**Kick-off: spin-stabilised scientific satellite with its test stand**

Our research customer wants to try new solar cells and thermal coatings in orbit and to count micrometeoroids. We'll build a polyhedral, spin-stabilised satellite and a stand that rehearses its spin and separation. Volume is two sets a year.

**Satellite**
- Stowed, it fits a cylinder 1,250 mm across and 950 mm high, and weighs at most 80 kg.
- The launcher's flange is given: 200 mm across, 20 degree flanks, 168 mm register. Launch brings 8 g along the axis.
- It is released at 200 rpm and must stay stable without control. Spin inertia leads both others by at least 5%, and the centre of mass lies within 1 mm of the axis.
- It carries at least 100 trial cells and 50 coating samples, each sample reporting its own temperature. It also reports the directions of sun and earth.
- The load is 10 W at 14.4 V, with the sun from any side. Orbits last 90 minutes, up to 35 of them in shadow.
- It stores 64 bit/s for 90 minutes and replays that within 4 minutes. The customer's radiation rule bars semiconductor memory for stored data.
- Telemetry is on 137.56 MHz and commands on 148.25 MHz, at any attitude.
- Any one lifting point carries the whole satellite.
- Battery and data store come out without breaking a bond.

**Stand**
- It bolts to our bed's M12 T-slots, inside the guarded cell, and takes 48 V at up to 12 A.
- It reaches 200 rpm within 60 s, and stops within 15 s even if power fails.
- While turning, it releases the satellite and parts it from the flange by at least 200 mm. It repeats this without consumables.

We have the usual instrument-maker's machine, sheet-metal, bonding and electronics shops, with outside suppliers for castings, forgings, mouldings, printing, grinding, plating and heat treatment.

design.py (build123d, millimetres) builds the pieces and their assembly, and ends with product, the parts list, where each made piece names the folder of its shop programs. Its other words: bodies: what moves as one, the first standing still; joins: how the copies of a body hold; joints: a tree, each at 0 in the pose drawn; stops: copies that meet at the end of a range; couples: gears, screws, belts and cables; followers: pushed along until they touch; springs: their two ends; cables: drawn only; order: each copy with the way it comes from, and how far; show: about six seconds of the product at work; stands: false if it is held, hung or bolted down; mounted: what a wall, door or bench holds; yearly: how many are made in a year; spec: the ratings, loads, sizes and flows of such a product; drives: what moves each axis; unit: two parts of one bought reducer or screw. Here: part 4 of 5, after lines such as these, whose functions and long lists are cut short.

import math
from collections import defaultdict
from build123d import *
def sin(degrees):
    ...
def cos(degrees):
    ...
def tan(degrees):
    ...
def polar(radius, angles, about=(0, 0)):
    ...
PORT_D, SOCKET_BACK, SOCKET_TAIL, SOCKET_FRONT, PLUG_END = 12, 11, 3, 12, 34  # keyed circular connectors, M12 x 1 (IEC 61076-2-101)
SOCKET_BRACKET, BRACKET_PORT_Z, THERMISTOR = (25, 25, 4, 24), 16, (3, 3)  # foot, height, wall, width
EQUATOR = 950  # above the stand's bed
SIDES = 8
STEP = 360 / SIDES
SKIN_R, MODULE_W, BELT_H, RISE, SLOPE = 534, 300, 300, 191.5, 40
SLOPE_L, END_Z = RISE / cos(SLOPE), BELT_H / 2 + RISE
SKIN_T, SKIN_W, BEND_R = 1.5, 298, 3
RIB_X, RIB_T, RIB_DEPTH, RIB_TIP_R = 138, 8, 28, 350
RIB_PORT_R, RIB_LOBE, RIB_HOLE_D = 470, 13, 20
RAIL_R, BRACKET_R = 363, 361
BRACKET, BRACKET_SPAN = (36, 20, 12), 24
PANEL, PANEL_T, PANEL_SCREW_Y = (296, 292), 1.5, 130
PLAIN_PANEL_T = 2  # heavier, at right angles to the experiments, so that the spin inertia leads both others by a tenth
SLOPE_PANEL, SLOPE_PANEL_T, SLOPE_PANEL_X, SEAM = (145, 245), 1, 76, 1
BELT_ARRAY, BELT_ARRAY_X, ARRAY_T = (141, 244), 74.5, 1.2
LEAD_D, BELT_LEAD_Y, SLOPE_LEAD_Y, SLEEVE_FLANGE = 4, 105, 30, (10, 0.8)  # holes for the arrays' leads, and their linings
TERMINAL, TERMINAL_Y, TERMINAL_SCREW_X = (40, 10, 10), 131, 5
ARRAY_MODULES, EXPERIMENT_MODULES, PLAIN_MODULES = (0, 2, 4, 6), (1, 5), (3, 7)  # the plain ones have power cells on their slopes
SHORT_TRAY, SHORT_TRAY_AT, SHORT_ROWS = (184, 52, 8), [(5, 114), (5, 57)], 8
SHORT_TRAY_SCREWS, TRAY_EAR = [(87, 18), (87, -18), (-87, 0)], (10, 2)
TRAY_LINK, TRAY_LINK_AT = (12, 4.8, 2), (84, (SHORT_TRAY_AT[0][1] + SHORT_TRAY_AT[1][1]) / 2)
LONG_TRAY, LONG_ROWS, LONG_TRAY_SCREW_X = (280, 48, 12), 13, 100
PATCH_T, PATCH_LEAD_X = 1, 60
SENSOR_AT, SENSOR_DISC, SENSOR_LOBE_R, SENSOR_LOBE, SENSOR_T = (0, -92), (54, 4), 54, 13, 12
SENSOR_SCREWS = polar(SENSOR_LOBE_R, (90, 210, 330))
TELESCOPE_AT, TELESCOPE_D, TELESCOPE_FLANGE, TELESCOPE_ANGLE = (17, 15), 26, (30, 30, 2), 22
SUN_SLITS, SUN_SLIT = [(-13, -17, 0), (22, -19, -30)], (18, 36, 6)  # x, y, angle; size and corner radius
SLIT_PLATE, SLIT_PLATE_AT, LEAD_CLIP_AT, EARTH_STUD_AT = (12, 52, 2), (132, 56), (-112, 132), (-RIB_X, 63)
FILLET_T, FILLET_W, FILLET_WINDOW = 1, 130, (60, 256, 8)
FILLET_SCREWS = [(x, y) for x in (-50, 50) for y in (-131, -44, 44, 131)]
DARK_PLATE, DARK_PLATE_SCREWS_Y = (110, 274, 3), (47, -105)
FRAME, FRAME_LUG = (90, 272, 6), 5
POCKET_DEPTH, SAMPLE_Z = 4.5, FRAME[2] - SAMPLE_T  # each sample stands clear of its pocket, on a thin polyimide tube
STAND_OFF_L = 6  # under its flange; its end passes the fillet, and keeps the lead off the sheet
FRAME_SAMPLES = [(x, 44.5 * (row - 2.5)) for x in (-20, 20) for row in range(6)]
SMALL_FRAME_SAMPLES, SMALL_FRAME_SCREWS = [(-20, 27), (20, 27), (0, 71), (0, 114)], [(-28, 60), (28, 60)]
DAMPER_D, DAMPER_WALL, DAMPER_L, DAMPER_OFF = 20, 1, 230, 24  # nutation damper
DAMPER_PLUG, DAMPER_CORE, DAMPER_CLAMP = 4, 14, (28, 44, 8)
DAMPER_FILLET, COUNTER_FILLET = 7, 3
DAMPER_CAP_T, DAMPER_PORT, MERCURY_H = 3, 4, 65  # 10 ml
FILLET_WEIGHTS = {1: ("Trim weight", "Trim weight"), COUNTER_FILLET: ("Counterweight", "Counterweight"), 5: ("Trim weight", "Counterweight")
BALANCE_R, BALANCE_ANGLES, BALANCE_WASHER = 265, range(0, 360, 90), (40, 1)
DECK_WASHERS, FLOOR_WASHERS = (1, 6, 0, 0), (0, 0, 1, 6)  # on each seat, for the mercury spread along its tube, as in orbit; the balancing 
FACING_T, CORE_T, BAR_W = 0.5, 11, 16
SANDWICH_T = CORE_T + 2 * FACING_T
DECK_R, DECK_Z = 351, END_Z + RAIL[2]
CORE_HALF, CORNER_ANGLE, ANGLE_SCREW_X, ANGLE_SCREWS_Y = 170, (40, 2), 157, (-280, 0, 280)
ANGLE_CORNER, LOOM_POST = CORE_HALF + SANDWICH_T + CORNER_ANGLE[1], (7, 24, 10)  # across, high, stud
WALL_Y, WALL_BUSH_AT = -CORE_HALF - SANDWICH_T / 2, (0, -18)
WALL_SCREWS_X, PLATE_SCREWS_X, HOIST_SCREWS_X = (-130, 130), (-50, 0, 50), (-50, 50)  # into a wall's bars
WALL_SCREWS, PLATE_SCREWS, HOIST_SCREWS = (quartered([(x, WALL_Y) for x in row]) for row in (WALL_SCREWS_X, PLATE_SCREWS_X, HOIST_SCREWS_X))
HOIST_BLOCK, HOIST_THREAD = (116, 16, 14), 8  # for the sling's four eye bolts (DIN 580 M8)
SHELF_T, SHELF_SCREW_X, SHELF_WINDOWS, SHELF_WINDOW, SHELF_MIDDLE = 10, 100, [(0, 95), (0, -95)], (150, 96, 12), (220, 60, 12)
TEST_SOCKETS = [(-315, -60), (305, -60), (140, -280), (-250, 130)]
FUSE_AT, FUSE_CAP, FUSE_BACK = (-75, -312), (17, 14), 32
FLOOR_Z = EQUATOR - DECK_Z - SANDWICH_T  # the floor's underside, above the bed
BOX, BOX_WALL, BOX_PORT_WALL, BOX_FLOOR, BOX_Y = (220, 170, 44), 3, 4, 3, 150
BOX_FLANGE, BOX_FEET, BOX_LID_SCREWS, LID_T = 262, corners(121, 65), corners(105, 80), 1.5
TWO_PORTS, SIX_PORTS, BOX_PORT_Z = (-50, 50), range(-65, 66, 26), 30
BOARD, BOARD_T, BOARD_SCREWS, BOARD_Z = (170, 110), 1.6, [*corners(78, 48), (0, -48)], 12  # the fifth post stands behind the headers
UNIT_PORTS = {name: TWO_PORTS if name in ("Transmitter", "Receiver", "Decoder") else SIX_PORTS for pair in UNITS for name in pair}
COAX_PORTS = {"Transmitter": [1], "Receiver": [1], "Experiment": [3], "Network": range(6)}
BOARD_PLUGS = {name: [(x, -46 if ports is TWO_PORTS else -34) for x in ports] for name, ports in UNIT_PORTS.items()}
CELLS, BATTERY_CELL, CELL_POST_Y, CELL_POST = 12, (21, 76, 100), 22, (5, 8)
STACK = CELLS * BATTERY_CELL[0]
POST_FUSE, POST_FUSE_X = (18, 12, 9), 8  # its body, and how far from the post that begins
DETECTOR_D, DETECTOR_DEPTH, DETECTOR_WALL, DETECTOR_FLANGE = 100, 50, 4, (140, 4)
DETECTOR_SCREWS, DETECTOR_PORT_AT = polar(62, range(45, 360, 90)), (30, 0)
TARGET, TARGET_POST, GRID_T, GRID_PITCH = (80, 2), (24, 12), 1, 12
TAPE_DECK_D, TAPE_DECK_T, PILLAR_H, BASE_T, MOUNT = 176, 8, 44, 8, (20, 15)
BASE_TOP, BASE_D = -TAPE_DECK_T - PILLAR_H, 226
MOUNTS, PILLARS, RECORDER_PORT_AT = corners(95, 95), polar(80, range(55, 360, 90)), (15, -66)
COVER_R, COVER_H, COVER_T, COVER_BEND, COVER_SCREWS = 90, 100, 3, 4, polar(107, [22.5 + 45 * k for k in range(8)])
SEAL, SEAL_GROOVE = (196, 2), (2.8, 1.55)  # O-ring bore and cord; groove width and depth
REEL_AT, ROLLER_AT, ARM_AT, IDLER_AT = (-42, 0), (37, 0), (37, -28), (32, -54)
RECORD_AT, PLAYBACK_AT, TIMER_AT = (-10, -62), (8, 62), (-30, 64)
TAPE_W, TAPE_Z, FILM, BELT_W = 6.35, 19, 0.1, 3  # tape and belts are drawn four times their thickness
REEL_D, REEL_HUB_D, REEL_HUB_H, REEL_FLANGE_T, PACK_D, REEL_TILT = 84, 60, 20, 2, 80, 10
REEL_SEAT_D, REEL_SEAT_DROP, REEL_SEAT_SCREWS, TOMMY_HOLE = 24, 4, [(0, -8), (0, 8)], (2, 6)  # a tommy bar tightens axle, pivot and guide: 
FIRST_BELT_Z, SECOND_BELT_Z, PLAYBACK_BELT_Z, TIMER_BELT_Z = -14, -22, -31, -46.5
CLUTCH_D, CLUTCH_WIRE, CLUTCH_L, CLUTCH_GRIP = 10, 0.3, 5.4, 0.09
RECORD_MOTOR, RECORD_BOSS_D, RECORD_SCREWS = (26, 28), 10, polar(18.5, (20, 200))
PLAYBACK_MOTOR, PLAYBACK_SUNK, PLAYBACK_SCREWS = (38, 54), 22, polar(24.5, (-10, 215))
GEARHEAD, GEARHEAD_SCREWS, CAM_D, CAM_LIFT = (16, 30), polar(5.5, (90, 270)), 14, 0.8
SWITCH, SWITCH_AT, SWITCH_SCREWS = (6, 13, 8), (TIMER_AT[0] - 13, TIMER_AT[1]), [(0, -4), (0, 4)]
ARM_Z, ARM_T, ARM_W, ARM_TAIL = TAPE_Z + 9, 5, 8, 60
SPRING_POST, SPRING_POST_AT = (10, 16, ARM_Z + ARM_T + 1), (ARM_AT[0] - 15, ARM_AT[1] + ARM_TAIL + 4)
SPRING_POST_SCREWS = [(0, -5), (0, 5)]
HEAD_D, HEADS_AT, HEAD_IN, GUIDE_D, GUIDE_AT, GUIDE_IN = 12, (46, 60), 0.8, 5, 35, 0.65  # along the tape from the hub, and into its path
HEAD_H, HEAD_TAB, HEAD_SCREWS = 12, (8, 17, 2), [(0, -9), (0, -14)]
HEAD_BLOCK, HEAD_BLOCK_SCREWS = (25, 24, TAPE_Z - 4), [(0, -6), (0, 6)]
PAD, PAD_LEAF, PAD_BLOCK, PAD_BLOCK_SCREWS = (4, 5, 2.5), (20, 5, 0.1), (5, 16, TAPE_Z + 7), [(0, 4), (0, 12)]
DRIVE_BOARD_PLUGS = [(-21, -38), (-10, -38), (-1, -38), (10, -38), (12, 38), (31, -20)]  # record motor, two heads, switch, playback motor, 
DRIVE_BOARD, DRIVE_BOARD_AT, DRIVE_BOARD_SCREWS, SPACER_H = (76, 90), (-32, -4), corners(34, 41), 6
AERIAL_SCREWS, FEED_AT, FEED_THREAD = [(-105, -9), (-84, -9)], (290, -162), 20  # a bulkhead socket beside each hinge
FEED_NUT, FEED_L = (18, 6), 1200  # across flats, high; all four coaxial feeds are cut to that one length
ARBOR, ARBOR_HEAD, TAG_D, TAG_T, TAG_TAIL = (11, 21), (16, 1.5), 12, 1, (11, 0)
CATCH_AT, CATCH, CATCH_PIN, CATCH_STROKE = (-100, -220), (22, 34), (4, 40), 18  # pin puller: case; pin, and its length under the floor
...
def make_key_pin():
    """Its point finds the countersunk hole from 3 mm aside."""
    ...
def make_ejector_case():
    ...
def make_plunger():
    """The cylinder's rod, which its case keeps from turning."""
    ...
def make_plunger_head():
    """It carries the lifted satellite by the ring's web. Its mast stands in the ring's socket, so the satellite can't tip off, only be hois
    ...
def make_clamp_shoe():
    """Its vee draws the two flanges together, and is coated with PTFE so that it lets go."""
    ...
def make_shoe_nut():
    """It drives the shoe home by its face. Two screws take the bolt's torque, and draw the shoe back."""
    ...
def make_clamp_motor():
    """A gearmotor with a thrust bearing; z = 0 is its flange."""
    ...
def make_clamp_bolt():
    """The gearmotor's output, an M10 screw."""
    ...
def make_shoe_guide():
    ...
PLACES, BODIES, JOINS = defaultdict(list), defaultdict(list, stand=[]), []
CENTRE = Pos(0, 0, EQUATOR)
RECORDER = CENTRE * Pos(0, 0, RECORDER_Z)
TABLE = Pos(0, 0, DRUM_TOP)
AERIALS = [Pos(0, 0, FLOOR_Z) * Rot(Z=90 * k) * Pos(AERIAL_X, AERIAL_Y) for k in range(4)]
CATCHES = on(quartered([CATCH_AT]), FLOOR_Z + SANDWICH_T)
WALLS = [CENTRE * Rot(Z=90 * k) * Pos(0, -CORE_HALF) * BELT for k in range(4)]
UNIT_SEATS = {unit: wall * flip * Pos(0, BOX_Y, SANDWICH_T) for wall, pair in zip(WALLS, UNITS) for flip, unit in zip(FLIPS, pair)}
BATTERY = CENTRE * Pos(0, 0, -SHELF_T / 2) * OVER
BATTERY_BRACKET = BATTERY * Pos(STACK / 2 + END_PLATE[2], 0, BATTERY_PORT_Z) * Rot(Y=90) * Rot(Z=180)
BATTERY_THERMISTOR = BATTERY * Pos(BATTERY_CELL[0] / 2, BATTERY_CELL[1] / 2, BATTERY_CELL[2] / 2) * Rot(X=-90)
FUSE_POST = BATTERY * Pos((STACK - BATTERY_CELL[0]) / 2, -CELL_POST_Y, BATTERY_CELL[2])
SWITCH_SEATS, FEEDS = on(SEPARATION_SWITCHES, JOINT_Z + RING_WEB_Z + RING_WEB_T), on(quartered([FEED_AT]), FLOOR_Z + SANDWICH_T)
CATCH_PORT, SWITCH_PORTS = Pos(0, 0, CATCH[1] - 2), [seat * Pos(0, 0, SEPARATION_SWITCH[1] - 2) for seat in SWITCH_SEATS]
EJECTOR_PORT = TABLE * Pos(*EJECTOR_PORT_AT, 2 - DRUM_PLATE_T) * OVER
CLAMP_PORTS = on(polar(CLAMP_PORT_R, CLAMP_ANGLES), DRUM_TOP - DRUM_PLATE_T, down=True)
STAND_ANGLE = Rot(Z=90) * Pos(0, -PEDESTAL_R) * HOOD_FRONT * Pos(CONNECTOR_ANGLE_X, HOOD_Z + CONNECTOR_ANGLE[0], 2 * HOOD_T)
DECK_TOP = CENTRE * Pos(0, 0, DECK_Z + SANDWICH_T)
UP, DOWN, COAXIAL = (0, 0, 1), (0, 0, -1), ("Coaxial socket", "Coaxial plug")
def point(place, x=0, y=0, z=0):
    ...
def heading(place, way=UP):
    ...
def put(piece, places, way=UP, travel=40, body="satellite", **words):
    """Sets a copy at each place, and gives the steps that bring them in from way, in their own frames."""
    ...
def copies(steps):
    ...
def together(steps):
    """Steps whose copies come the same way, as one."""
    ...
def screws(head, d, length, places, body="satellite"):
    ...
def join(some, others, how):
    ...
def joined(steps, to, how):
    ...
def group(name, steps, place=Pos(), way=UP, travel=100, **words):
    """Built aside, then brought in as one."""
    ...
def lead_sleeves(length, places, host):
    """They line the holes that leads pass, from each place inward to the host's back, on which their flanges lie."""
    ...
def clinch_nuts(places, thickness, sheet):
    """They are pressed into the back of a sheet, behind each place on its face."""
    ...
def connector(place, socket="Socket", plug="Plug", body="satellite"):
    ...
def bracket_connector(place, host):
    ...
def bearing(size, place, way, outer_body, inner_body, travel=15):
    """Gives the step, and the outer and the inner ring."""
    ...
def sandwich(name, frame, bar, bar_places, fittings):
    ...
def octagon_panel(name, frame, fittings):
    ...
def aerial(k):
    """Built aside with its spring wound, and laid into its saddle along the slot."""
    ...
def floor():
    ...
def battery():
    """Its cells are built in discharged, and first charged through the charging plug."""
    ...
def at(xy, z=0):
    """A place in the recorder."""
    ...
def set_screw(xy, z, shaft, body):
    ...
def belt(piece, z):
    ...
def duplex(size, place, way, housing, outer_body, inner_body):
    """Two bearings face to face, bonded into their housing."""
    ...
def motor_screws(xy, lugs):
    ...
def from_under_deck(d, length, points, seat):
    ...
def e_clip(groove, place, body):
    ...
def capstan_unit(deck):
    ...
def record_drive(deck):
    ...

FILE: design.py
def playback_drive():
    axis, body = at(PLAYBACK_AT), "playback rotor"
    steps = together(put("Playback stator", [axis], travel=55) + put("Playback rotor", [axis], travel=55, body=body))
    pulley = put("Playback pulley", [axis], body=body)
    pair = duplex("683", at(PLAYBACK_AT, PULLEY_BEARING_Z), UP, pulley, body, body)
    steps += motor_screws(PLAYBACK_AT, PLAYBACK_SCREWS) + group("playback pulley", pulley + pair, way=DOWN)
    spring = put("Clutch spring", [at(PLAYBACK_AT, PLAYBACK_CLUTCH_Z - CLUTCH_L / 2)], DOWN, body=body)
    drum = put("Clutch pulley", [axis], DOWN, body=body)
    steps += joined(spring, pulley + drum, "press") + drum + set_screw(PLAYBACK_AT, PULLEY_SCREW_Z, 3, body)
    timer = at(TIMER_AT)
    steps += together(put("Gearhead case", [timer], DOWN) + put("Gearhead input", [timer], DOWN, body="timer pulley")
                      + put("Gearhead output", [timer], DOWN, body="timer cam"))
    steps += screws("Cap", 2, 12, on(GEARHEAD_SCREWS, 0, timer))
    steps += put("Timer pulley", [timer], DOWN, body="timer pulley") + set_screw(TIMER_AT, PULLEY_SCREW_Z, 3, "timer pulley") + belt("Timer belt", TIMER_BELT_Z)
    steps += group("cam", put("Timer cam", [timer], body="timer cam") + set_screw(TIMER_AT, CAM_SCREW_Z, 3, "timer cam"), travel=12)
    button = at(TIMER_AT, CAM_Z) * Pos((CAM_LIFT - CAM_D) / 2, 0) * Rot(Y=-90)
    steps += together(put("Switch case", [at(SWITCH_AT)]) + put("Switch button", [button], (1, 0, 0), body="switch button"))
    return steps + screws("Cap", 2, 12, on(SWITCH_SCREWS, SWITCH[2], at(SWITCH_AT)))


def tape_path():
    wedge, tilted, block, seat = (RECORDER * place for place in (REEL_SEAT, REEL, HEAD_SEAT, PAD_SEAT))
    steps = put("Reel seat", [wedge]) + from_under_deck(3, 16, REEL_SEAT_SCREWS, wedge) + put("Reel axle", [RECORDER * AXLE_FOOT])
    reel = put("Reel", [tilted], body="reel")
    steps += group("reel", reel + duplex("684", tilted * Pos(0, 0, REEL_HUB_H - 8), UP, reel, "reel", "satellite"), tilted)
    steps += put("Tape guide", [at(GUIDE_SPOT)]) + put("Head block", [block]) + from_under_deck(3, 16, HEAD_BLOCK_SCREWS, block)
    for piece, head in zip(("Erase head", "Record head"), HEADS):
        steps += put(piece, [RECORDER * head]) + screws("Cap", 2, 6, on(HEAD_SCREWS, HEAD_TAB[2], RECORDER * head))
    upright = seat * Pos(0, 0, TAPE_MID) * Rot(X=90)
    leaf = put("Pad leaf", [upright])
    pads = joined(put("Pressure pad", on([(s - sum(HEADS_AT) / 2, 0) for s in HEADS_AT], PAD_LEAF[2], upright)), leaf, "glue")
    steps += group("pads", put("Pad block", [seat]) + leaf + screws("Cap", 2, 4, [upright * Pos(0, 0, PAD_LEAF[2])]) + pads)
    steps += from_under_deck(2, 12, PAD_BLOCK_SCREWS, seat) + put("Arm pivot", [at(ARM_AT)])
    arm = put("Roller arm", [at(ARM_AT)], body="roller arm")
    arm_pair = duplex("684", at(ARM_AT, ARM_Z + ARM_T - 8), UP, arm, "roller arm", "satellite")
    shaft = joined(put("Roller shaft", [at(ROLLER_AT)], DOWN, body="roller arm"), arm, "glue")
    core = put("Roller core", [at(ROLLER_AT)], body="roller")
    pair = duplex("683", at(ROLLER_AT, ROLLER_Z[0]), DOWN, core, "roller", "roller arm")
    roller = group("roller", core + pair + joined(put("Roller tyre", [at(ROLLER_AT)], body="roller"), core, "glue"), way=DOWN)
    steps += group("arm", arm + arm_pair + shaft + roller + e_clip(2.3, at(ROLLER_AT, ROLLER_Z[0] - 0.72), "roller arm"))
    steps += e_clip(3.2, at(ARM_AT, ARM_Z + ARM_T + 0.12), "satellite")
    post = put("Spring post", [at(SPRING_POST_AT)]) + put("Arm spring", [ARM_SPRING_SEAT])
    return steps + group("spring post", post, way=(-1, 0, 0), travel=2) + from_under_deck(2, 12, SPRING_POST_SCREWS, at(SPRING_POST_AT))


def tape():
    guard = RECORDER * REEL
    return put("Tape loop", [RECORDER], in_place="wound") + put("Pack guard", [guard]) + screws("Cap", 2, 6, [guard * Pos(0, 0, GUARD_TOP)])


ARM_SPRING_SEAT = at((SPRING_POST_AT[0], ARM_AT[1] + ARM_TAIL), ARM_Z + ARM_T / 2) * Rot(Y=90)


def recorder():
    deck = put("Tape deck", [RECORDER])
    transport = deck + tape_path() + record_drive(deck) + playback_drive() + capstan_unit(deck) + tape()
    base = at((0, 0), BASE_TOP)
    board = base * Pos(*DRIVE_BOARD_AT)
    steps = put("Recorder base", [base]) + connector(on([RECORDER_PORT_AT], -BASE_T, base, down=True)[0], "Sealed socket")
    steps += together(put("Board spacer", on(DRIVE_BOARD_SCREWS, 0, board))) + put("Drive board", [board * Pos(0, 0, SPACER_H)])
    steps += screws("Cap", 3, 6, on(DRIVE_BOARD_SCREWS, SPACER_H + BOARD_T, board)) + together(put("Deck pillar", on(PILLARS, 0, base)))
    steps += group("transport", transport) + screws("Cap", 3, 16, on(PILLARS, 0, RECORDER))
    steps += put("Cover seal", [base * Pos(0, 0, -SEAL_GROOVE[1] / 2)], travel=COVER_H) + put("Recorder cover", [base], travel=COVER_H)
    steps += screws("Cap", 3, 8, on(COVER_SCREWS, COVER_T, base))
    return together(put("Vibration mount", on(MOUNTS, SHELF_T / 2, CENTRE))) + group("recorder", steps) + screws("Cap", 4, 12, on(MOUNTS, 0, base))


def core():
    steps = []
    for k, wall in enumerate(WALLS):
        bars = [flip * Pos(0, -DECK_Z, SANDWICH_T / 2) for flip in FLIPS]
        panel = sandwich("Wall", wall * FLIPS[k % 2], "Wall bar", bars, WALL_FITTINGS)
        steps += group(f"wall {k + 1}", panel, wall)
        for length, row, z in ((20, WALL_SCREWS_X, FLOOR_Z), (30, PLATE_SCREWS_X, FLOOR_Z - RING_PLATE_T)):
            steps += screws("Cap", 4, length, on([(x, WALL_Y) for x in row], z, Rot(Z=90 * k), down=True))
        if k == 0:
            steps += group("shelf", put("Shelf", [CENTRE]) + battery() + recorder(), way=(0, 1, 0))
        steps += screws("Cap", 4, 20, on(WALL_FITTINGS["Plain insert"], SANDWICH_T, wall))
    for k in range(4):
        angle = put("Corner angle", [CENTRE * Rot(Z=90 * k) * Pos(-ANGLE_CORNER, -ANGLE_CORNER)], (-1, -1, 0))
        if k < 2:  # the rear two are only screwed, so that the rear wall comes out for battery and recorder
            JOINS.extend([copies(angle)[0], f"Wall facing-{2 * (n % 4) + 2}", "glue"] for n in (k, k - 1))
        steps += angle
    for wall in WALLS:
        steps += screws("Cap", 4, 10, on([(x, y) for x, y in ANGLE_SCREWS if y], ANGLE_CORNER - CORE_HALF, wall))
        steps += together(put("Loom post", on([(x, y) for x, y in ANGLE_SCREWS if not y], ANGLE_CORNER - CORE_HALF, wall), travel=LOOM_POST[2] + 1))
    return steps


def box_port(name, port):
    return UNIT_SEATS[name] * Pos(UNIT_PORTS[name][port], -BOX[1] / 2, BOX_PORT_Z) * Rot(X=90)


def unit(name):
    seat, ports = UNIT_SEATS[name], UNIT_PORTS[name]
    steps = put("Unit box" if ports is TWO_PORTS else "Six-port box", [seat])
    for port in range(len(ports)):
        steps += connector(box_port(name, port), *COAXIAL * (port in COAX_PORTS.get(name, ())))
    steps += put(f"{name} board", [seat * Pos(0, 0, BOARD_Z)], travel=BOX[2]) + screws("Cap", 3, 8, on(BOARD_SCREWS, BOARD_Z + BOARD_T, seat))
    steps += put("Unit lid", [seat * Pos(0, 0, BOX[2])]) + screws("Cap", 3, 8, on(BOX_LID_SCREWS, BOX[2] + LID_T, seat))
    return group(f"{name} unit", steps, seat) + screws("Cap", 4, 12, on(BOX_FEET, BOX_FLOOR, seat))


def top_deck():
    steps = octagon_panel("Deck", CENTRE * Pos(0, 0, DECK_Z), DECK_FITTINGS)
    housing = put("Detector housing", [DECK_TOP])
    inside = DECK_TOP * Pos(0, 0, DETECTOR_WALL - DETECTOR_DEPTH)
    port = connector(on([DETECTOR_PORT_AT], -DETECTOR_DEPTH, DECK_TOP, down=True)[0], *COAXIAL)
    post = joined(put("Target post", [inside], travel=DETECTOR_DEPTH), housing, "glue")
    target = joined(put("Target", [inside * Pos(0, 0, TARGET_POST[1])]), post, "glue")
    steps += group("detector", housing + port + post + target) + put("Detector grid", [DECK_TOP * Pos(0, 0, DETECTOR_FLANGE[1])])
    steps += screws("Button", 4, 16, on(DETECTOR_SCREWS, DETECTOR_FLANGE[1] + GRID_T, DECK_TOP))
    for place in on(TEST_SOCKETS, 0, DECK_TOP):
        steps += connector(place)
    steps = group("top deck", steps + put("Battery fuse", on([FUSE_AT], 0, DECK_TOP))) + screws("Button", 4, 20, on(WALL_SCREWS, 0, DECK_TOP))
    steps += together(put("Hoist block", [DECK_TOP * Rot(Z=90 * k) * Pos(0, WALL_Y) for k in range(4)]))
    return steps + screws("Button", 4, 35, on(HOIST_SCREWS, HOIST_BLOCK[2], DECK_TOP))


def backing(name, face, panel):
    """It makes a sandwich of a belt panel."""
    honeycomb = put(f"{name} honeycomb", [face * Pos(0, 0, -CORE_T)], DOWN)
    inner = put(f"{name} backing", [face * Pos(0, 0, -CORE_T - FACING_T)], DOWN)
    return joined(honeycomb, panel + inner, "glue") + inner


def lead_clips(face):
    return put("Lead clip", [face * Pos(LEAD_CLIP_AT[0], 0) * flip * Pos(0, LEAD_CLIP_AT[1]) for flip in FLIPS])


def experiments(k, face, panel):
    """Three cell patches and the attitude sensors, on the outer face of a belt panel."""
    steps, kind = clinch_nuts(on(PANEL_NUTS, 0, face), PANEL_T, panel), "Thin" if k == EXPERIMENT_MODULES[0] else "Glass"
    steps += backing("Experiment", face * Pos(0, 0, -PANEL_T), panel)
    for seat in on(SHORT_TRAY_AT, 0, face):
        tray = put("Short tray", [seat])
        steps += tray + joined(put(f"{kind} patch short", [seat * Pos(0, 0, SHORT_TRAY[2] - PATCH_T)]), tray, "glue")
        steps += screws("Button", 3, 6, on(SHORT_TRAY_SCREWS, TRAY_EAR[1], seat))
        steps += lead_sleeves(SHORT_TRAY[2] - PATCH_T + PANEL_T, on([(PATCH_LEAD_X, 0)], SHORT_TRAY[2] - PATCH_T, seat), panel)
    tray = put("Long tray", [face])
    steps += tray + joined(put(f"{kind} patch long", [face * Pos(0, 0, LONG_TRAY[2] - PATCH_T)]), tray, "glue")
    steps += screws("Button", 3, 8, on(LONG_TRAY_SCREWS, -PANEL_T, face, down=True))
    steps += lead_sleeves(LONG_TRAY[2] - PATCH_T + PANEL_T, on([(PATCH_LEAD_X, 0)], LONG_TRAY[2] - PATCH_T, face), panel)
    seat = face * Pos(*SENSOR_AT)
    head = put("Sensor plate", [seat])
    sensors = put("Earth sensor", [seat * Pos(*TELESCOPE_AT, SENSOR_T) * Rot(Z=TELESCOPE_ANGLE)])
    sensors += put("Sun sensor", [seat * Pos(x, y, SENSOR_T / 2) * Rot(Z=angle) for x, y, angle in SUN_SLITS])
    steps += head + joined(sensors, head, "glue") + screws("Button", 3, 16, on(SENSOR_SCREWS, SENSOR_T, seat))
    steps += lead_sleeves(SENSOR_T / 2 + PANEL_T, on([slit[:2] for slit in SUN_SLITS], SENSOR_T / 2, seat), panel)
    small = put("Slit plate", on([SLIT_PLATE_AT], 0, face)) + put("Tray link", on([TRAY_LINK_AT], 0, face)) + lead_clips(face)
    return steps + joined(small, panel, "glue")


def module_port(k):
    return CENTRE * Rot(Z=STEP * k) * Pos(RIB_X + RIB_T / 2, -RIB_PORT_R) * Rot(Y=90)


def module(k):
    seat = CENTRE * Rot(Z=STEP * k)
    face = seat * MODULE_FACE
    outside = face * Pos(0, 0, PANEL_T if k in ARRAY_MODULES + EXPERIMENT_MODULES else PLAIN_PANEL_T)
    skin = put("Module skin", [face])
    ribs = put("Module rib", [seat * Pos(side * RIB_X, 0) * Rot(Z=-90) * Rot(X=90) for side in (-1, 1)], (-1, 0, 0))
    steps = skin + clinch_nuts([face * place for place in LIP_HOLES + TAB_HOLES], SKIN_T, skin) + joined(ribs, skin, "glue") + connector(module_port(k))
    slope_seats = [face * slope * Pos(side * SLOPE_PANEL_X, SLOPE_L / 2) for slope in SLOPES for side in (-1, 1)]
    film = "Covered" if k == 0 else "Bare"
    if k in ARRAY_MODULES:
        panel = put("Array panel", [face])
        fitted = backing("Belt", face, panel) + joined(put(f"{film} belt array", on([(-BELT_ARRAY_X, 0), (BELT_ARRAY_X, 0)], 0, outside)), panel, "glue")
        fitted += put("Terminal block", [face * Pos(0, TERMINAL_Y)], DOWN) + screws("Button", 3, 8, on(TERMINAL_SCREWS, 0, outside))
        fitted += lead_sleeves(PANEL_T, on(BELT_LEADS, 0, outside), panel)
    else:
        panel = put("Experiment panel" if k in EXPERIMENT_MODULES else "Plain panel", [face])
        if k in EXPERIMENT_MODULES:
            fitted = experiments(k, outside, panel)
        else:
            fitted = backing("Belt", face, panel) + joined(put("Surface thermistor", on(BELT_LEADS[1:], 0, face, down=True)) + lead_clips(outside), panel, "glue")
    if k in EXPERIMENT_MODULES:
        halves = [seat * Pos(0, side * (SLOPE_PANEL[1] + SEAM) / 4) for seat in slope_seats for side in (-1, 1)]
        steps += joined(put("Slope panel", halves), skin, "glue")
    else:
        steps += joined(put(f"{film} slope array", slope_seats), skin, "glue")
        steps += lead_sleeves(SKIN_T, [place for slope in SLOPES for place in on(SLOPE_LEADS, 0, face * slope)], skin)
    steps += group(f"belt panel {k + 1}", panel + fitted, face) + screws("Button", 4, 12, on(PANEL_SCREWS, 0, outside))
    if k in EXPERIMENT_MODULES:  # the earthing screw
        steps += put("Washer M4", on([EARTH_STUD_AT], 0, outside)) + screws("Button", 4, 12, on([EARTH_STUD_AT], 1, outside))
    radial = []
    for end in (seat, seat * Rot(Y=180)):
        steps += put("End rail", [end * Pos(0, -RAIL_R, END_Z)])
        for side in (-1, 1):
            middle = end * Pos(side * (RIB_X - BRACKET_SPAN / 2), -BRACKET_R, DECK_Z + BRACKET[2] / 2)
            steps += put("Module bracket", [middle * Rot(Y=90 - 90 * side)], (0, 0, side))
            steps += screws("Button", 4, 30, [middle * Pos(side * BRACKET_SPAN / 2, 0, BRACKET[2] / 2)])
            radial.append(middle * Pos(-side * BRACKET_SPAN / 2, -BRACKET[1] / 2) * Rot(X=90))
    return group(f"module {k + 1}", steps, face) + screws("Button", 4, 30, radial)


def damper(face):
    """Mercury and rolled wire screen in a welded tube, parallel to the spin axis."""
    foot = face * Pos(0, -DAMPER_L / 2, -DAMPER_OFF) * Rot(X=-90)
    tube = put("Damper tube", [foot])
    lower, upper = put("Damper cap", [foot * OVER]), put("Damper cap", [foot * Pos(0, 0, DAMPER_L)])
    join(lower + upper, tube, "weld")
    inside = foot * Pos(0, 0, DAMPER_PLUG)
    steps = tube + lower + put("Damper screen", [inside], travel=DAMPER_L) + upper
    steps += put("Sealing screw", [foot * OVER * Pos(0, 0, DAMPER_CAP_T)], travel=7) + joined(put("Mercury", [inside], in_place="poured"), lower, "rests")
    steps += put("Sealing screw", [foot * Pos(0, 0, DAMPER_L + DAMPER_CAP_T)], travel=7)
    for y in DARK_PLATE_SCREWS_Y:
        seat = face * Pos(0, y) * Rot(X=-90)
        steps += joined(put("Damper clamp", [seat], UP if y > 0 else DOWN, DAMPER_L / 2), tube, "clamp")
        steps += screws("Cap", 3, 25, [seat * Pos(DAMPER_CLAMP[0] / 2, DAMPER_CLAMP[1] - 5) * Rot(Y=90)])
    return group("damper", steps, face, DOWN)


FILLET_BRACKET = Rot(Y=180) * Pos(0, -SOCKET_BRACKET[0] / 2)  # through the window, with its plug pointing down

def fillet_panel(k):
    face = CENTRE * Rot(Z=STEP * k) * FILLET_FACE
    if k % 2:
        steps = put("Plain fillet", [face]) + put("Dark plate" if k in (DAMPER_FILLET, COUNTER_FILLET) else "Light plate", [face])
        spots = [(0, y) for y in DARK_PLATE_SCREWS_Y]
        if k == DAMPER_FILLET:
            steps += damper(face)
        for weight, place in zip(FILLET_WEIGHTS.get(k, ()), on(spots, 0, face, down=True)):
            steps += put(weight, [place])
        steps += screws("Button", 4, 10, on(spots, DARK_PLATE[2], face))
        edge_screws = screws("Button", 3, 8, on(FILLET_SCREWS, DARK_PLATE[2], face))
    else:
        steps = put("Sample fillet", [face])
        for piece, seat, spots in (("Sample frame", face, FRAME_SAMPLES), ("Small frame", face * TRIANGLES[0], SMALL_FRAME_SAMPLES)):
            frame = put(piece, [seat])
            stems, samples = put("Sample stand-off", on(spots, SAMPLE_Z - SLEEVE_FLANGE[1] - STAND_OFF_L, seat)), put("Sample", on(spots, SAMPLE_Z, seat))
            beads = put("Thermistor", on(spots, SAMPLE_Z, seat, down=True))
            for stem, sample, bead in zip(stems, samples, beads):
                join([stem, bead], [sample], "glue")
            steps += frame + joined(together(stems), frame, "glue") + together(samples) + together(beads)
            if piece == "Sample frame":
                steps += bracket_connector(face * FILLET_BRACKET, frame)
        steps += screws("Button", 2.5, 6, on(SMALL_FRAME_SCREWS, -FILLET_T, face * TRIANGLES[0], down=True))
        edge_screws = screws("Button", 3, 12, on(FILLET_SCREWS, FRAME[2], face))
    return group(f"fillet {k + 1}", steps, face) + edge_screws + screws("Button", 3, 6, [face * place for place in TAB_SCREWS])


def balance_washers():
    """Each stack lies under one screw, which goes into a potted insert."""
    steps, thickness = [], BALANCE_WASHER[1]
    for seats, counts in ((on(BALANCE_SEATS, 0, DECK_TOP), DECK_WASHERS), (on(BALANCE_SEATS, FLOOR_Z, down=True), FLOOR_WASHERS)):
        for seat, count in zip(seats, counts):
            if count:
                steps += put("Balance washer", [seat * Pos(0, 0, n * thickness) for n in range(count)], travel=10)
                length = next(length for length in (10, 12, 16, 20, 25) if length >= count * thickness + 8)
                steps += screws("Button", 4, length, [seat * Pos(0, 0, count * thickness)])
    return steps


def satellite():
    steps = floor() + core()
    for k in range(len(AERIALS)):
        steps += aerial(k)
    for name in UNIT_SEATS:
        steps += unit(name)
    steps += top_deck()
    for k in (0, 4, 2, 6, 1, 5, 3, 7):  # in opposite pairs
        steps += module(k)
    for k in range(SIDES):
        steps += fillet_panel(k)
    return steps + balance_washers()


def pedestal(k):
    seat = Rot(Z=90 * k) * Pos(0, -PEDESTAL_R)
    sole, tube = put("Sole plate", [seat], body="stand"), put("Pedestal", [seat], body="stand")
    cap = put("Pedestal cap", [seat * PEDESTAL_ROOF], body="stand")
    join(sole + cap, tube, "weld")  # TIG fillets
    steps = sole + tube + cap + put("Pedestal hood", [seat], (0, -1, 0), PEDESTAL[1], "stand")
    steps += screws("Button", 5, 10, [seat * place for place in hood_screws(HOOD_T)], "stand")
    for piece, faces, z in (("Front strap", [HOOD_FRONT], HOOD_ROW_Z), ("Side strap", HOOD_SIDES, HOOD_ROW_Z), ("Hood lip", [HOOD_FRONT], HOOD_LIP_Z)):
        steps += put(piece, [seat * face * Pos(0, z, HOOD_T) for face in faces], body="stand")
    places = [seat * place for place in strap_screws(2 * HOOD_T)]
    if k == 1:
        steps += put("Connector angle", [STAND_ANGLE], body="stand") + screws("Button", 5, 16, on(ANGLE_STRAP_SCREWS, CONNECTOR_ANGLE[1], STAND_ANGLE), "stand")
        for place in STAND_SOCKETS:
            steps += connector(STAND_ANGLE * place, "Stand socket", "Stand plug", "stand")
        del places[len(FRONT_STRAP_X) - len(ANGLE_STRAP_SCREWS):len(FRONT_STRAP_X)]
    steps += screws("Button", 5, 12, places, "stand")
    return group(f"pedestal {k + 1}", steps) + together(put("Anchor bolt", [seat * place * Pos(0, 0, SOLE[2]) for place in ANCHORS], travel=41, body="stand"))


def spin_drive():
    """The motor comes in between two pedestals, and up through its plate."""
    motor = put("Spin stator", [SPIN_MOTOR_AT], body="stand") + put("Spin rotor", [SPIN_MOTOR_AT], body="spin rotor")
    steps = [{"put": copies(motor), "path": [[0, 0, -SPIN_SHAFT[1] - 1], heading(SPIN_MOTOR_AT, (700, 0, 0))]}]
    steps += screws("Button", 5, 16, on(SPIN_MOTOR_SCREWS, MOTOR_PLATE[1], SPIN_MOTOR_AT), "stand") + put("Spin pulley", [SPIN_MOTOR_AT], body="spin rotor")
    steps += screws("Set", 4, 6, [SPIN_MOTOR_AT * Pos(SPIN_SHAFT[0] / 2 - 1 + 6, 0, SPIN_SCREW_Z) * Rot(Y=90)], "spin rotor")
    return steps + put("Spin belt", [Pos(0, 0, SPIN_BELT_Z - SPIN_BELT[0] / 2)], body="stand", in_place="wound")


def brake():
    """The drum's screws clamp disc and spacer on the spindle. The caliper is slid on to the disc's rim."""
    steps = put("Brake disc", [Pos(0, 0, BRAKE_Z)], body="table") + put("Hub spacer", [Pos(0, 0, BRAKE_Z + BRAKE_DISC[1])], body="table")
    return steps + put("Brake caliper", [CALIPER], (1, 0, 0), body="stand") + screws("Cap", 6, 20, on(CALIPER_SCREWS, CALIPER_FOOT_T, CALIPER), "stand")


def spindle():
    """The bearings go on to the spindle on the bench, each pushed by its inner ring. The whole then slides into the housing."""
    foot, ring, arm = Pos(0, 0, HOUSING_Z), Pos(0, 0, SLIP_RING_Z), Rot(Z=SPIN_MOTOR_ANGLE) * Pos(0, 0, HOUSING_Z + HOUSING_H)
    shaft = put("Spindle", [foot], body="table")
    cartridge = shaft + put("Motor plate", [arm], DOWN, HOUSING_H, "stand")
    cartridge += put("Spindle spring", [arm * Pos(0, 0, -SPINDLE_SPRING[2])], DOWN, HOUSING_H, "stand")
    upper, _, top_inner = bearing("6016", foot * Pos(0, 0, UPPER_SEAT_Z), DOWN, "stand", "table", HOUSING_H)
    join(top_inner, shaft, "press")
    between = [foot * Pos(0, 0, LOWER_SEAT_TOP)]
    cartridge += upper + put("Inner spacer", between, DOWN, HOUSING_H, "table") + put("Bearing spacer", between, DOWN, HOUSING_H, "stand")
    cartridge += bearing("6016", foot * Pos(0, 0, HOUSING_FLOOR), DOWN, "stand", "table", 30)[0]
    end = foot * Pos(0, 0, HOUSING_FLOOR) * OVER
    cartridge += put("Spindle washer", [end], body="table") + screws("Cap", 4, 12, on(WASHER_SCREWS, SPINDLE_WASHER[1], end), "table")
    steps = together(put("Slip ring stator", [ring], body="stand") + put("Slip ring rotor", [ring], body="table"))
    steps += screws("Cap", 4, 12, on(SLIP_RING_SCREWS, SLIP_RING_FLANGE[1], ring), "stand")
    steps += put("Spindle housing", [foot], body="stand") + screws("Cap", 8, 30, on(HOUSING_SCREWS, HOUSING_FLANGE[1], foot), "stand")
    steps += group("spindle", cartridge, travel=HOUSING_H) + screws("Cap", 6, 20, on(MOTOR_PLATE_SCREWS, MOTOR_PLATE[1], arm), "stand")
    return steps + spin_drive() + brake()


def drum():
    under, inside = Pos(0, 0, DRUM_Z), Pos(0, 0, DRUM_Z + DRUM_PLATE_T)
    steps = put("Drum bottom", [under], body="table")
    jambs = [inside * Rot(Z=90 * k) * Pos(side * JAMB_AT[0], JAMB_AT[1]) * flip for k in range(4) for side, flip in zip((-1, 1), FLIPS)]
    steps += put("Drum jamb", jambs, body="table") + screws("Button", 5, 10, [jamb * place for jamb in jambs for place in JAMB_SCREWS], "table")
    steps += put("Drum wall", [inside * Rot(Z=45 + 90 * k) * Pos(0, -DRUM_WALL_R) for k in range(4)], travel=DRUM_H, body="table")
    steps = group("drum", steps + screws("Cap", 6, 25, on(DRUM_SCREWS, DRUM_COUNTERBORE[1], under, down=True), "table"))
    steps += screws("Cap", 8, 60, on(SPINDLE_SCREWS, 0, inside), "table")
    top = put("Drum top", [TABLE * Pos(0, 0, -DRUM_PLATE_T)], body="table")
    for place in CLAMP_PORTS:
        top += connector(place, "Stand socket", "Stand plug", "table")
    steps += group("drum top", top) + screws("Cap", 6, 35, on(DRUM_SCREWS, 0, TABLE), "table")
    for k in range(4):
        seat = TABLE * Rot(Z=90 * k) * Pos(0, -POST_R)
        post = put("Steady post", [seat * Rot(X=90)], (0, 1, 0), body="table")
        steps += post + screws("Cap", 8, 30, on(POST_SCREWS, POST_FOOT[1], seat), "table")
        steps += joined(put("Post cushion", [seat * Pos(0, 0, FLOOR_Z - DRUM_TOP - CUSHION_T)], body="table"), post, "glue")
    return steps


def clamp(n):
    seat, body = TABLE * CLAMPS[n], f"shoe {n + 1}"
    face = seat * CLAMP_FACE
    steps = put("Shoe guide", [seat], body="table") + screws("Cap", 6, 70, on(GUIDE_SCREWS, SHOE_Z + 12, seat), "table")
    back = seat * Pos(0, 0, SHOE_Z) * SHOE_NUT_SEAT
    shoe = put("Clamp shoe", [seat * Pos(0, 0, SHOE_Z)], body=body) + put("Shoe nut", [back], body=body)
    shoe += screws("Cap", 5, 20, on(SHOE_NUT_SCREWS, SHOE_NUT[2] - SHOE_NUT_SINK[1], back), body)
    steps += [{"group": body, "steps": shoe}, {"put": ["@" + body], "path": [heading(seat, (SHOE_TRAVEL - 0.5, 0, 0)), [0, 0, 100]]}]
    steps += together(put("Clamp motor", [face], travel=45, body="table") + put("Clamp bolt", [face], travel=45, body=f"clamp screw {n + 1}"))
    return steps + screws("Cap", 6, 16, on(CLAMP_MOTOR_SCREWS, CLAMP_FLANGE[2], face), "table")


def key_pin(xy, z, host, body):
    return joined(put("Key pin", on([xy], z - KEY_SUNK, TABLE), body=body), host, "press")


def ejector():
    adapter = put("Adapter", [TABLE], body="table")
    steps = group("adapter", adapter + key_pin(KEY_AT, SHOE_Z, adapter, "table"))
    steps += screws("Cap", 8, 30, on(ADAPTER_SCREWS, ADAPTER_FLOOR, TABLE), "table")
    steps += together(put("Ejector case", [TABLE], travel=450, body="table") + put("Plunger", [TABLE], travel=450, body="ejector"))
    steps += screws("Cap", 6, 20, on(EJECTOR_SCREWS, EJECTOR_TOP, TABLE), "table")
    steps += put("Stand plug", [EJECTOR_PORT], travel=9, body="table")  # through a window of the drum
    head = put("Plunger head", [TABLE * Pos(0, 0, PLUNGER_TOP)], body="ejector")
    steps += group("plunger head", head + key_pin(HEAD_KEY_AT, PLUNGER_TOP, head, "ejector"))
    return steps + screws("Cap", 6, 16, on(PLUNGER_SCREWS, PLUNGER_TOP - PLUNGER_DISH, TABLE), "ejector")


def stand():
    steps = [step for k in range(4) for step in pedestal(k)]
    steps += put("Spider", [Pos(0, 0, SOLE[2])], travel=260, body="stand") + screws("Cap", 8, 35, on(SPIDER_SCREWS, HOUSING_Z), "stand")
    return steps + spindle() + drum() + ejector() + clamp(0) + clamp(1)


# The clamp motors run the shoes back before the cell's door is opened and the satellite is lowered.
STAND_STEPS = stand()
SHOES_OPEN = {copy: heading(clamp, (SHOE_TRAVEL, 0, 0)) for n, clamp in enumerate(CLAMPS) for copy in BODIES[f"shoe {n + 1}"]}
ORDER = STAND_STEPS + group("satellite", satellite(), travel=150, aside=SHOES_OPEN)


def placed(piece, shape):
    return [place * shape for place in PLACES[piece]]


# ---- Harness. The loom runs round the core at the equator, between the two rows of units.
LOOM_R = CORE_HALF + SANDWICH_T + BOX_PORT_Z
POWER, RETURN, SIGNAL, COAX = "red rubber", "black rubber", "white rubber", "#b07a48 rubber"


def cable(d, finish, points, body="satellite", first=None):
    """Straight runs through the points, with bends of four diameters' radius. first: the body of its first point, if that is another."""
    points = [Vector(*p) for p in points]
    through = [(points[0], points[1] - points[0])]
    for before, corner, after in zip(points, points[1:], points[2:]):
        arriving, leaving = (corner - before).normalized(), (after - corner).normalized()
        if (turn := arriving.get_angle(leaving)) > 2:
            back = min(4 * d * tan(turn / 2), 0.9 * (corner - through[-1][0]).length, 0.9 * (after - corner).length)
            through += [(corner - arriving * back, arriving), (corner + leaving * back, leaving)]
    through.append((points[-1], points[-1] - points[-2]))
    bodies = [first or body] + [body] * len(through)
    return {"d": d, "finish": finish,
            "through": [[on_body, [round(v, 2) for v in p], [round(v, 3) for v in way.normalized()]] for on_body, (p, way) in zip(bodies, through)]}


def cable_length(made):
    """Along its straight runs and its bends."""
    length = 0
    for (_, a, leaving), (_, b, arriving) in zip(made["through"], made["through"][1:]):
        half = Vector(leaving).get_angle(Vector(arriving)) / 2
        length += math.dist(a, b) * (math.radians(half) / sin(half) if half > 0.5 else 1)
    return length


def lead(place, start, out):
    """Two points on a place's z axis: where a cable ends, and where it first bends."""
    return [point(place, z=start), point(place, z=out)]


def unit_port(name, port):
    return lead(box_port(name, port), PLUG_END, PLUG_END + 22)


def in_loom(points):
    """The points, and where they join the loom."""
    x, y, _ = points[-1]
    scale = LOOM_R / max(abs(x), abs(y))
    return points + [[x * scale, y * scale, EQUATOR]]


def loom(lane, d, finish, start, end):
    """From the last point of start to the last point of end, the short way round the core."""
    first, last = (math.degrees(math.atan2(p[-1][1], p[-1][0])) for p in (start, end))
    sweep = (last - first + 180) % 360 - 180
    turns = sorted((turn for a in range(45, 360, 90) if 0 < (turn := (a - first + 180) % 360 - 180) / (sweep or 1) < 1 and sweep), key=abs)
    bends = [[*xy, EQUATOR + 4 * (lane % 5 - 2)] for xy in polar((LOOM_R + 4 * (lane // 5 % 4)) / cos(45), [first + turn for turn in turns])]
    if not bends and math.dist(start[-1][:2], end[-1][:2]) < 1:
        return cable(d, finish, [start[0], end[0]])
    return cable(d, finish, start + bends + end[::-1])


def through_wall(points, k, across=0, up=0):
    """On through the bush in a wall of the core, to the loom."""
    bush = WALLS[k] * FLIPS[k % 2] * Pos(*WALL_BUSH_AT) * Pos(across, up)
    return points + lead(bush, -30, SANDWICH_T + BOX_PORT_Z)


def module_leads(k):
    """Cells and sensors each have a pair of leads, side by side."""
    face = CENTRE * Rot(Z=STEP * k) * MODULE_FACE
    poles = [(POWER if k in ARRAY_MODULES else SIGNAL, Pos(0, 0.7)), (RETURN, Pos(0, -0.7))]
    socket = [lead(module_port(k) * pole, -SOCKET_BACK, -SOCKET_BACK - 30)[::-1] for _, pole in poles]
    if k in ARRAY_MODULES:
        ways = on([(x, TERMINAL_Y) for x in (-15, -10, -5, 5, 10, 15, 0)], 0, face)
        terminals = [[lead(way * pole * pole, -TERMINAL[2], -30)[::-1] for _, pole in poles] for way in ways]
        cells = [(p, -22) for p in on(BELT_LEADS, PANEL_T, face)] + [(p, -30) for slope in SLOPES for p in on(SLOPE_LEADS, 0, face * slope)]
        pairs = [([lead(p * pole, 0, out) for _, pole in poles], ends) for (p, out), ends in zip(cells, terminals)]
        pairs.append(([end[::-1] for end in terminals[-1]], socket))
    else:
        sources = [(face * Pos(*BELT_LEADS[1], -THERMISTOR[1]), -40)] + [(p, -30) for slope in SLOPES for p in on(SLOPE_LEADS, 0, face * slope)]
        if k in EXPERIMENT_MODULES:
            head = face * Pos(*SENSOR_AT, PANEL_T)
            sources = [(face * Pos(*xy, PANEL_T + top - PATCH_T), -52) for xy, top in zip(PATCH_LEADS, (SHORT_TRAY[2], SHORT_TRAY[2], LONG_TRAY[2]))]
            sources += [(p, -52) for p in on([slit[:2] for slit in SUN_SLITS], SENSOR_T / 2, head)] + [(head * Pos(*TELESCOPE_AT, SENSOR_T - 36), -24)]
        pairs = [([lead(p * pole, 0, out) for _, pole in poles], socket) for p, out in sources]
    return [cable(1.2, finish, start + end) for starts, ends in pairs for (finish, _), start, end in zip(poles, starts, ends)]


def recorder_leads():
    board = BASE_TOP + SPACER_H + BOARD_T
    erase, record = (lead(RECORDER * head, HEAD_H, HEAD_H + out) for head, out in zip(HEADS, (12, 15)))
    ends = [lead(at(RECORD_AT), RECORD_MOTOR[1], 35), erase, record + [[*erase[1][:2], record[1][2]]], lead(at(SWITCH_AT), SWITCH[2], GUARD_TOP + TAPE_Z + 2)]
    leads = []
    for end, (x, y), plug in zip(ends, polar(2, range(0, 360, 90), DECK_LEAD_AT), DRIVE_BOARD_PLUGS):
        down = [[*point(at((x, y)))[:2], end[-1][2]], point(at((x, y), -22))]
        leads.append(cable(1.2, SIGNAL, end + down + lead(at(DRIVE_BOARD_AT) * Pos(*plug), -30, board)))
    motor = at(PLAYBACK_AT, -16) * Rot(Z=225) * Rot(Y=90)
    leads.append(cable(1.6, POWER, lead(motor, PLAYBACK_MOTOR[0] / 2, 30) + lead(at(DRIVE_BOARD_AT) * Pos(*DRIVE_BOARD_PLUGS[4]), -24, board)))
    socket = lead(at(RECORDER_PORT_AT), -33, BASE_TOP - BASE_T + SOCKET_BACK)
    return leads + [cable(2.5, POWER, lead(at(DRIVE_BOARD_AT) * Pos(*DRIVE_BOARD_PLUGS[5]), board, -33) + socket)]


def fillet_leads(face):
    """A twisted pair from each sample's thermistor to the fillet's socket."""
    back = lead(face * FILLET_BRACKET * BRACKET_PORT, -SOCKET_BACK, -SOCKET_BACK - 10)
    gather = (face * FILLET_BRACKET * BRACKET_PORT * Pos(0, 0, -SOCKET_BACK - 10))
    level = (face.inverse() * gather).position.Y
    bead = SAMPLE_Z - THERMISTOR[1]
    ways = [lead(face * Pos(x, y), bead, -8) + [point(face, x, level, -8)] for x, y in FRAME_SAMPLES]
    ways += [lead(seat, bead, -12) + [point(face, 0, BELT_H / 2 - 20, -BRACKET_PORT_Z)] for seat in on(SMALL_FRAME_SAMPLES, 0, face * TRIANGLES[0])]
    return [cable(1, SIGNAL, way + back[::-1]) for way in ways]


def battery_leads():
    """The plus leaves by its fuse."""
    port = BATTERY_BRACKET * BRACKET_PORT
    plus, minus, sense = (lead(port * Pos(0, y), -SOCKET_BACK, -SOCKET_BACK - out)[::-1] for y, out in ((-2.5, 55), (2.5, 22), (0, 22)))
    fuse = lead(FUSE_POST * Pos(POST_FUSE_X + POST_FUSE[0] / 2, 0, POST_FUSE[2] / 2) * Rot(X=90), POST_FUSE[1] / 2, 44)
    post = lead(BATTERY * Pos((BATTERY_CELL[0] - STACK) / 2, -CELL_POST_Y, BATTERY_CELL[2]), CELL_POST[1], 32)
    leads = [cable(3, POWER, fuse + plus), cable(3, RETURN, post + [[*minus[0][:2], post[1][2]]] + minus)]
    bead = lead(BATTERY_THERMISTOR, THERMISTOR[1], 22)
    x, y, z = sense[0]
    return leads + [cable(1, SIGNAL, bead + [[x + 14, bead[1][1], z], [x + 14, y, z]] + sense)]


def aerial_feed(k, lane):
    """From a feed socket to its port of the network. What it has to spare is laced to the loom as a flat hank."""
    (x, y), turn, gap = FEED_AT, Rot(Z=90 * k), 22

    def laid(hank):
        way = [(x, y, -gap), (LOOM_R + gap, y, -gap), (LOOM_R + gap, y + hank, -gap), (LOOM_R + gap, y + hank, 0), (LOOM_R + gap, y, 0), (LOOM_R, y, 0)]
        return loom(lane, 2.5, COAX, [point(FEEDS[k], z=PLUG_END)] + [point(CENTRE * turn, *p) for p in way], unit_port("Network", 1 + k))

    return laid(gap + (FEED_L - cable_length(laid(gap))) / 2)


def pigtail(k):
    """From the feed tag to the back of its socket, with slack for the swing."""
    tail = lead(AERIALS[k] * HINGE * Pos(*TAG_TAIL, TAG_Z), TAG_T, 17)
    back = point(FEEDS[k], z=-FEED_THREAD - SOCKET_TAIL)
    return cable(2.5, COAX, tail + [[*back[:2], tail[1][2]], back], first=f"aerial {k + 1}")


def stand_leads():
    """Each is a hybrid cable of 48 V and data. Two loop round the right pedestal to its sockets; the table's end at the slip ring's rotor."""
    ring, leads = Pos(0, 0, SLIP_RING_Z), []
    motor = lead(SPIN_MOTOR_AT * Pos(0, 0, 25 - SPIN_MOTOR[1]) * Rot(Y=90), SPIN_MOTOR[0] / 2, 75)
    stator = lead(ring * Rot(Z=SPIN_MOTOR_ANGLE) * Pos(0, 0, 8 - SLIP_RING[1]) * Rot(Y=90), SLIP_RING[0] / 2, 260)
    for start, socket, (z, out) in zip((stator, motor), STAND_SOCKETS, ((230, 490), (190, 460))):
        end = lead(STAND_ANGLE * socket, -SOCKET_BACK, -SOCKET_BACK - 32)
        x, y, low = end[1]
        leads.append(cable(6, SIGNAL, start + [[*start[1][:2], z], [400, 135, z], [out, y, z - 45], [out, y, low]] + end[::-1], "stand"))
    coil, driver = lead(CALIPER * SOLENOID_SEAT, SOLENOID[1], SOLENOID[1] + 20), lead(SPIN_MOTOR_AT * Pos(0, 0, 25 - SPIN_MOTOR[1]) * Rot(X=90), SPIN_MOTOR[0] / 2, 65)
    lying = [[x, y, HOUSING_Z + 2] for x, y in (coil[1][:2], *polar(185, (SPIN_MOTOR_ANGLE + 190, SPIN_MOTOR_ANGLE + 270)), driver[1][:2])]
    leads.append(cable(4, RETURN, coil + lying + driver[::-1], "stand"))  # the brake's, over the spider
    gap, rotor = (SPINDLE_BORE + EJECTOR[0]) / 4, lead(ring * Pos(0, -2), SLIP_RING_TOP, SLIP_RING_TOP + 14)
    plug, loop = lead(EJECTOR_PORT, PLUG_END, PLUG_END + 50), DRUM_Z + 65  # the ejector's, with a loop so that its plug can be drawn
    way = [(-gap, rotor[1][2]), (-gap, loop), (-130, loop), (-130, plug[1][2])]
    leads.append(cable(4, RETURN, rotor + [[0, y, z] for y, z in way] + plug[::-1], "table"))
    for clamp, port in zip(CLAMPS, CLAMP_PORTS):
        rotor = lead(ring * clamp * Pos(5, 0), SLIP_RING_TOP, SLIP_RING_TOP + 13)
        plug = lead(port, PLUG_END, PLUG_END + 60)
        leads.append(cable(3.5, RETURN, rotor + [point(clamp, gap, 0, z) for z in (rotor[1][2], plug[1][2])] + plug[::-1], "table"))
        tail = lead(TABLE * clamp * CLAMP_FACE, CLAMP_MOTOR[1], CLAMP_PORT_R - GUIDE_BACK - GUIDE_WALL)
        leads.append(cable(3.5, RETURN, tail + [point(port, z=-SOCKET_BACK)], "table"))
    return leads

def harness():
    sample_fillets = [CENTRE * Rot(Z=STEP * k) * FILLET_FACE for k in range(0, SIDES, 2)]
    cables = stand_leads() + recorder_leads() + battery_leads() + [c for k in range(SIDES) for c in module_leads(k)]
    cables += [c for face in sample_fillets for c in fillet_leads(face)]
    cables.append(cable(1.2, SIGNAL, lead(DECK_TOP * Pos(*DETECTOR_PORT_AT, -DETECTOR_DEPTH), SOCKET_BACK, DETECTOR_WALL + TARGET_POST[1])))
    for name, seat in UNIT_SEATS.items():
        for port, (x, y) in enumerate(BOARD_PLUGS[name]):
            way = [point(seat, x, SOCKET_BACK - BOX[1] / 2, BOX_PORT_Z), *lead(seat * Pos(x, y), BOX_PORT_Z, BOARD_Z + BOARD_T)]
            cables.append(cable(2.5, COAX, way) if port in COAX_PORTS.get(name, ()) else cable(3, SIGNAL, way))
    feed, radio, data, catches, arming, override = (unit_port("Distribution", port) for port in range(6))
    links = [(3, POWER, "Regulator", 5, "Distribution", 0), (2, SIGNAL, "Encoder", 0, "Transmitter", 0), (3, SIGNAL, "Experiment", 5, "Encoder", 1),
             (2, SIGNAL, "Receiver", 0, "Decoder", 1), (2.5, COAX, "Transmitter", 1, "Network", 0), (2.5, COAX, "Receiver", 1, "Network", 5)]
    runs = [(d, finish, unit_port(a, first), unit_port(b, second)) for d, finish, a, first, b, second in links]
    runs += [(3, POWER, radio, unit_port(name, 0)) for name in ("Transmitter", "Decoder", "Receiver")]
    runs += [(3, POWER, data, unit_port(name, 0)) for name in ("Encoder", "Experiment")]
    for k in range(SIDES):
        port = ("Regulator", k // 2) if k in ARRAY_MODULES else ("Experiment", 1 + k // 4) if k in EXPERIMENT_MODULES else ("Encoder", 1)
        runs.append((3 if port[0] != "Encoder" else 2, POWER if k in ARRAY_MODULES else SIGNAL, in_loom(lead(module_port(k), PLUG_END, PLUG_END + 18)),
                     unit_port(*port)))
    for n, face in enumerate(sample_fillets):  # each hangs in a loop, so that its fillet can be drawn off and unplugged
        loop = lead(face * FILLET_BRACKET * BRACKET_PORT, PLUG_END, 150) + [point(face, 0, -150, -150), point(face, 0, 0, -150)]
        runs.append((4, SIGNAL, in_loom(loop), unit_port("Encoder", 2 + n)))
    cables += [made for k in range(len(AERIALS)) for made in (pigtail(k), aerial_feed(k, k))]
    for k, place in enumerate(CATCHES):
        plug = lead(place * CATCH_PORT, PLUG_END, PLUG_END + 18)
        runs.append((2, POWER, in_loom(plug + [point(Rot(Z=90 * k), CATCH_AT[0], CATCH_AT[1] - 35, z) for z in (plug[1][2], EQUATOR - 20)]), catches))
    # The battery's plus, fused at its post, goes up to the fuse that can be changed, and round by the isolation plug.
    isolation, charging, test, arm = (in_loom(lead(place, -SOCKET_BACK, -DECK_Z - SANDWICH_T)) for place in on(TEST_SOCKETS, 0, DECK_TOP))
    fuse_in, fuse_out = (in_loom(lead(DECK_TOP * Pos(*FUSE_AT) * Pos(x, 0), -FUSE_BACK, -DECK_Z - SANDWICH_T)) for x in (-2.5, 2.5))
    battery_plug = lead(BATTERY_BRACKET * BRACKET_PORT, PLUG_END, 90)
    runs += [(3, POWER, through_wall(battery_plug, 0, 5, -4), fuse_in), (3, POWER, fuse_out, isolation), (3, POWER, isolation, feed),
             (3, RETURN, through_wall(battery_plug, 0, -5, -4), feed), (1.6, SIGNAL, through_wall(battery_plug, 0, 0, -6), unit_port("Encoder", 1))]
    runs += [(3, POWER, charging, unit_port("Regulator", 4)), (3, POWER, arm, arming), (2, SIGNAL, test, override)]
    runs += [(1.6, SIGNAL, test, unit_port(*port)) for port in (("Encoder", 0), ("Decoder", 1), ("Experiment", 4))]
    runs += [(2, SIGNAL, through_wall(lead(port, PLUG_END, PLUG_END + 30), 0, across, 1), arming) for port, across in zip(SWITCH_PORTS, (-7.5, 7.5))]
    recorder_plug = lead(at(RECORDER_PORT_AT, BASE_TOP - BASE_T), -PLUG_END, -55)
    runs.append((3, POWER, through_wall(recorder_plug, 0), data))
    runs += [(1.6, SIGNAL, through_wall(recorder_plug, 0, 4 * n, 5), unit_port(name, 0)) for n, name in enumerate(("Transmitter", "Encoder", "Decoder"), -1)]
    # The detector's lead lies in a loop under the deck, so that it is plugged before the deck is lowered.
    loop = [point(CENTRE, x, y, z) for x, y, z in ((-100, -60, 240), (-100, 60, 220), (CORE_HALF - 30, 60, 200), (CORE_HALF - 30, 0, 150))]
    detector = lead(DECK_TOP * Pos(*DETECTOR_PORT_AT, -DETECTOR_DEPTH), -PLUG_END, -60)
    runs.append((2.5, COAX, through_wall(detector + loop, 1), unit_port("Experiment", 3)))
    # The plain modules' slope cells share their neighbours' plugs at the regulator, on pins of their own.
    runs += [(3, POWER, in_loom(lead(module_port(k), PLUG_END, PLUG_END + 18)), unit_port("Regulator", k // 2)) for k in PLAIN_MODULES]
    return cables + [loom(lane, *run) for lane, run in enumerate(runs)]


if __name__ == "__main__":
    assembly = Compound(children=[
        *placed("Sole plate", make_sole_plate()),  # Sole plate
        *placed("Pedestal", make_pedestal()),  # Pedestal
        *placed("Pedestal cap", make_pedestal_cap()),  # Pedestal cap
        *placed("Pedestal hood", make_pedestal_hood()),  # Pedestal hood
        *placed("Front strap", make_front_strap()),  # Front strap
        *placed("Side strap", make_side_strap()),  # Side strap
        *placed("Hood lip", make_hood_lip()),  # Hood lip
        *placed("Connector angle", make_connector_angle()),  # Connector angle
        *placed("Stand socket", make_socket()),  # Stand socket
        *placed("Stand plug", make_plug()),  # Stand plug
        *placed("Spider", make_spider()),  # Spider
        *placed("Spindle housing", make_spindle_housing()),  # Spindle housing
        *placed("Bearing spacer", make_bearing_spacer()),  # Bearing spacer
        *placed("Inner spacer", make_inner_spacer()),  # Inner spacer
        *placed("Spindle", make_spindle()),  # Spindle
        *placed("Spindle washer", make_spindle_washer()),  # Spindle washer
        *placed("Motor plate", make_motor_plate()),  # Motor plate
        *placed("Spindle spring", sleeve(*SPINDLE_SPRING)),  # Spindle spring
        *placed("Brake disc", make_brake_disc()),  # Brake disc
        *placed("Hub spacer", make_hub_spacer()),  # Hub spacer
        *placed("Brake caliper", make_brake_caliper()),  # Brake caliper
        *placed("Spin stator", make_spin_stator()),  # Spin stator
        *placed("Spin rotor", make_spin_rotor()),  # Spin rotor
        *placed("Spin pulley", make_spin_pulley()),  # Spin pulley
        *placed("Spin belt", make_spin_belt()),  # Spin belt
        *placed("Slip ring stator", make_slip_ring_stator()),  # Slip ring stator
        *placed("Slip ring rotor", make_slip_ring_rotor()),  # Slip ring rotor
        *placed("Drum bottom", make_drum_bottom()),  # Drum bottom
        *placed("Drum jamb", make_drum_jamb()),  # Drum jamb
        *placed("Drum wall", make_drum_wall()),  # Drum wall
        *placed("Drum top", make_drum_top()),  # Drum top
        *placed("Steady post", make_steady_post()),  # Steady post
        *placed("Post cushion", make_post_cushion()),  # Post cushion
        *placed("Shoe guide", make_shoe_guide()),  # Shoe guide
        *placed("Clamp shoe", make_clamp_shoe()),  # Clamp shoe
        *placed("Shoe nut", make_shoe_nut()),  # Shoe nut
        *placed("Clamp motor", make_clamp_motor()),  # Clamp motor
        *placed("Clamp bolt", make_clamp_bolt()),  # Clamp bolt
        *placed("Adapter", make_adapter()),  # Adapter
        *placed("Key pin", make_key_pin()),  # Key pin
        *placed("Ejector case", make_ejector_case()),  # Ejector case
        *placed("Plunger", make_plunger()),  # Plunger
        *placed("Plunger head", make_plunger_head()),  # Plunger head
        *placed("Floor facing", make_floor_facing()),  # Floor facing
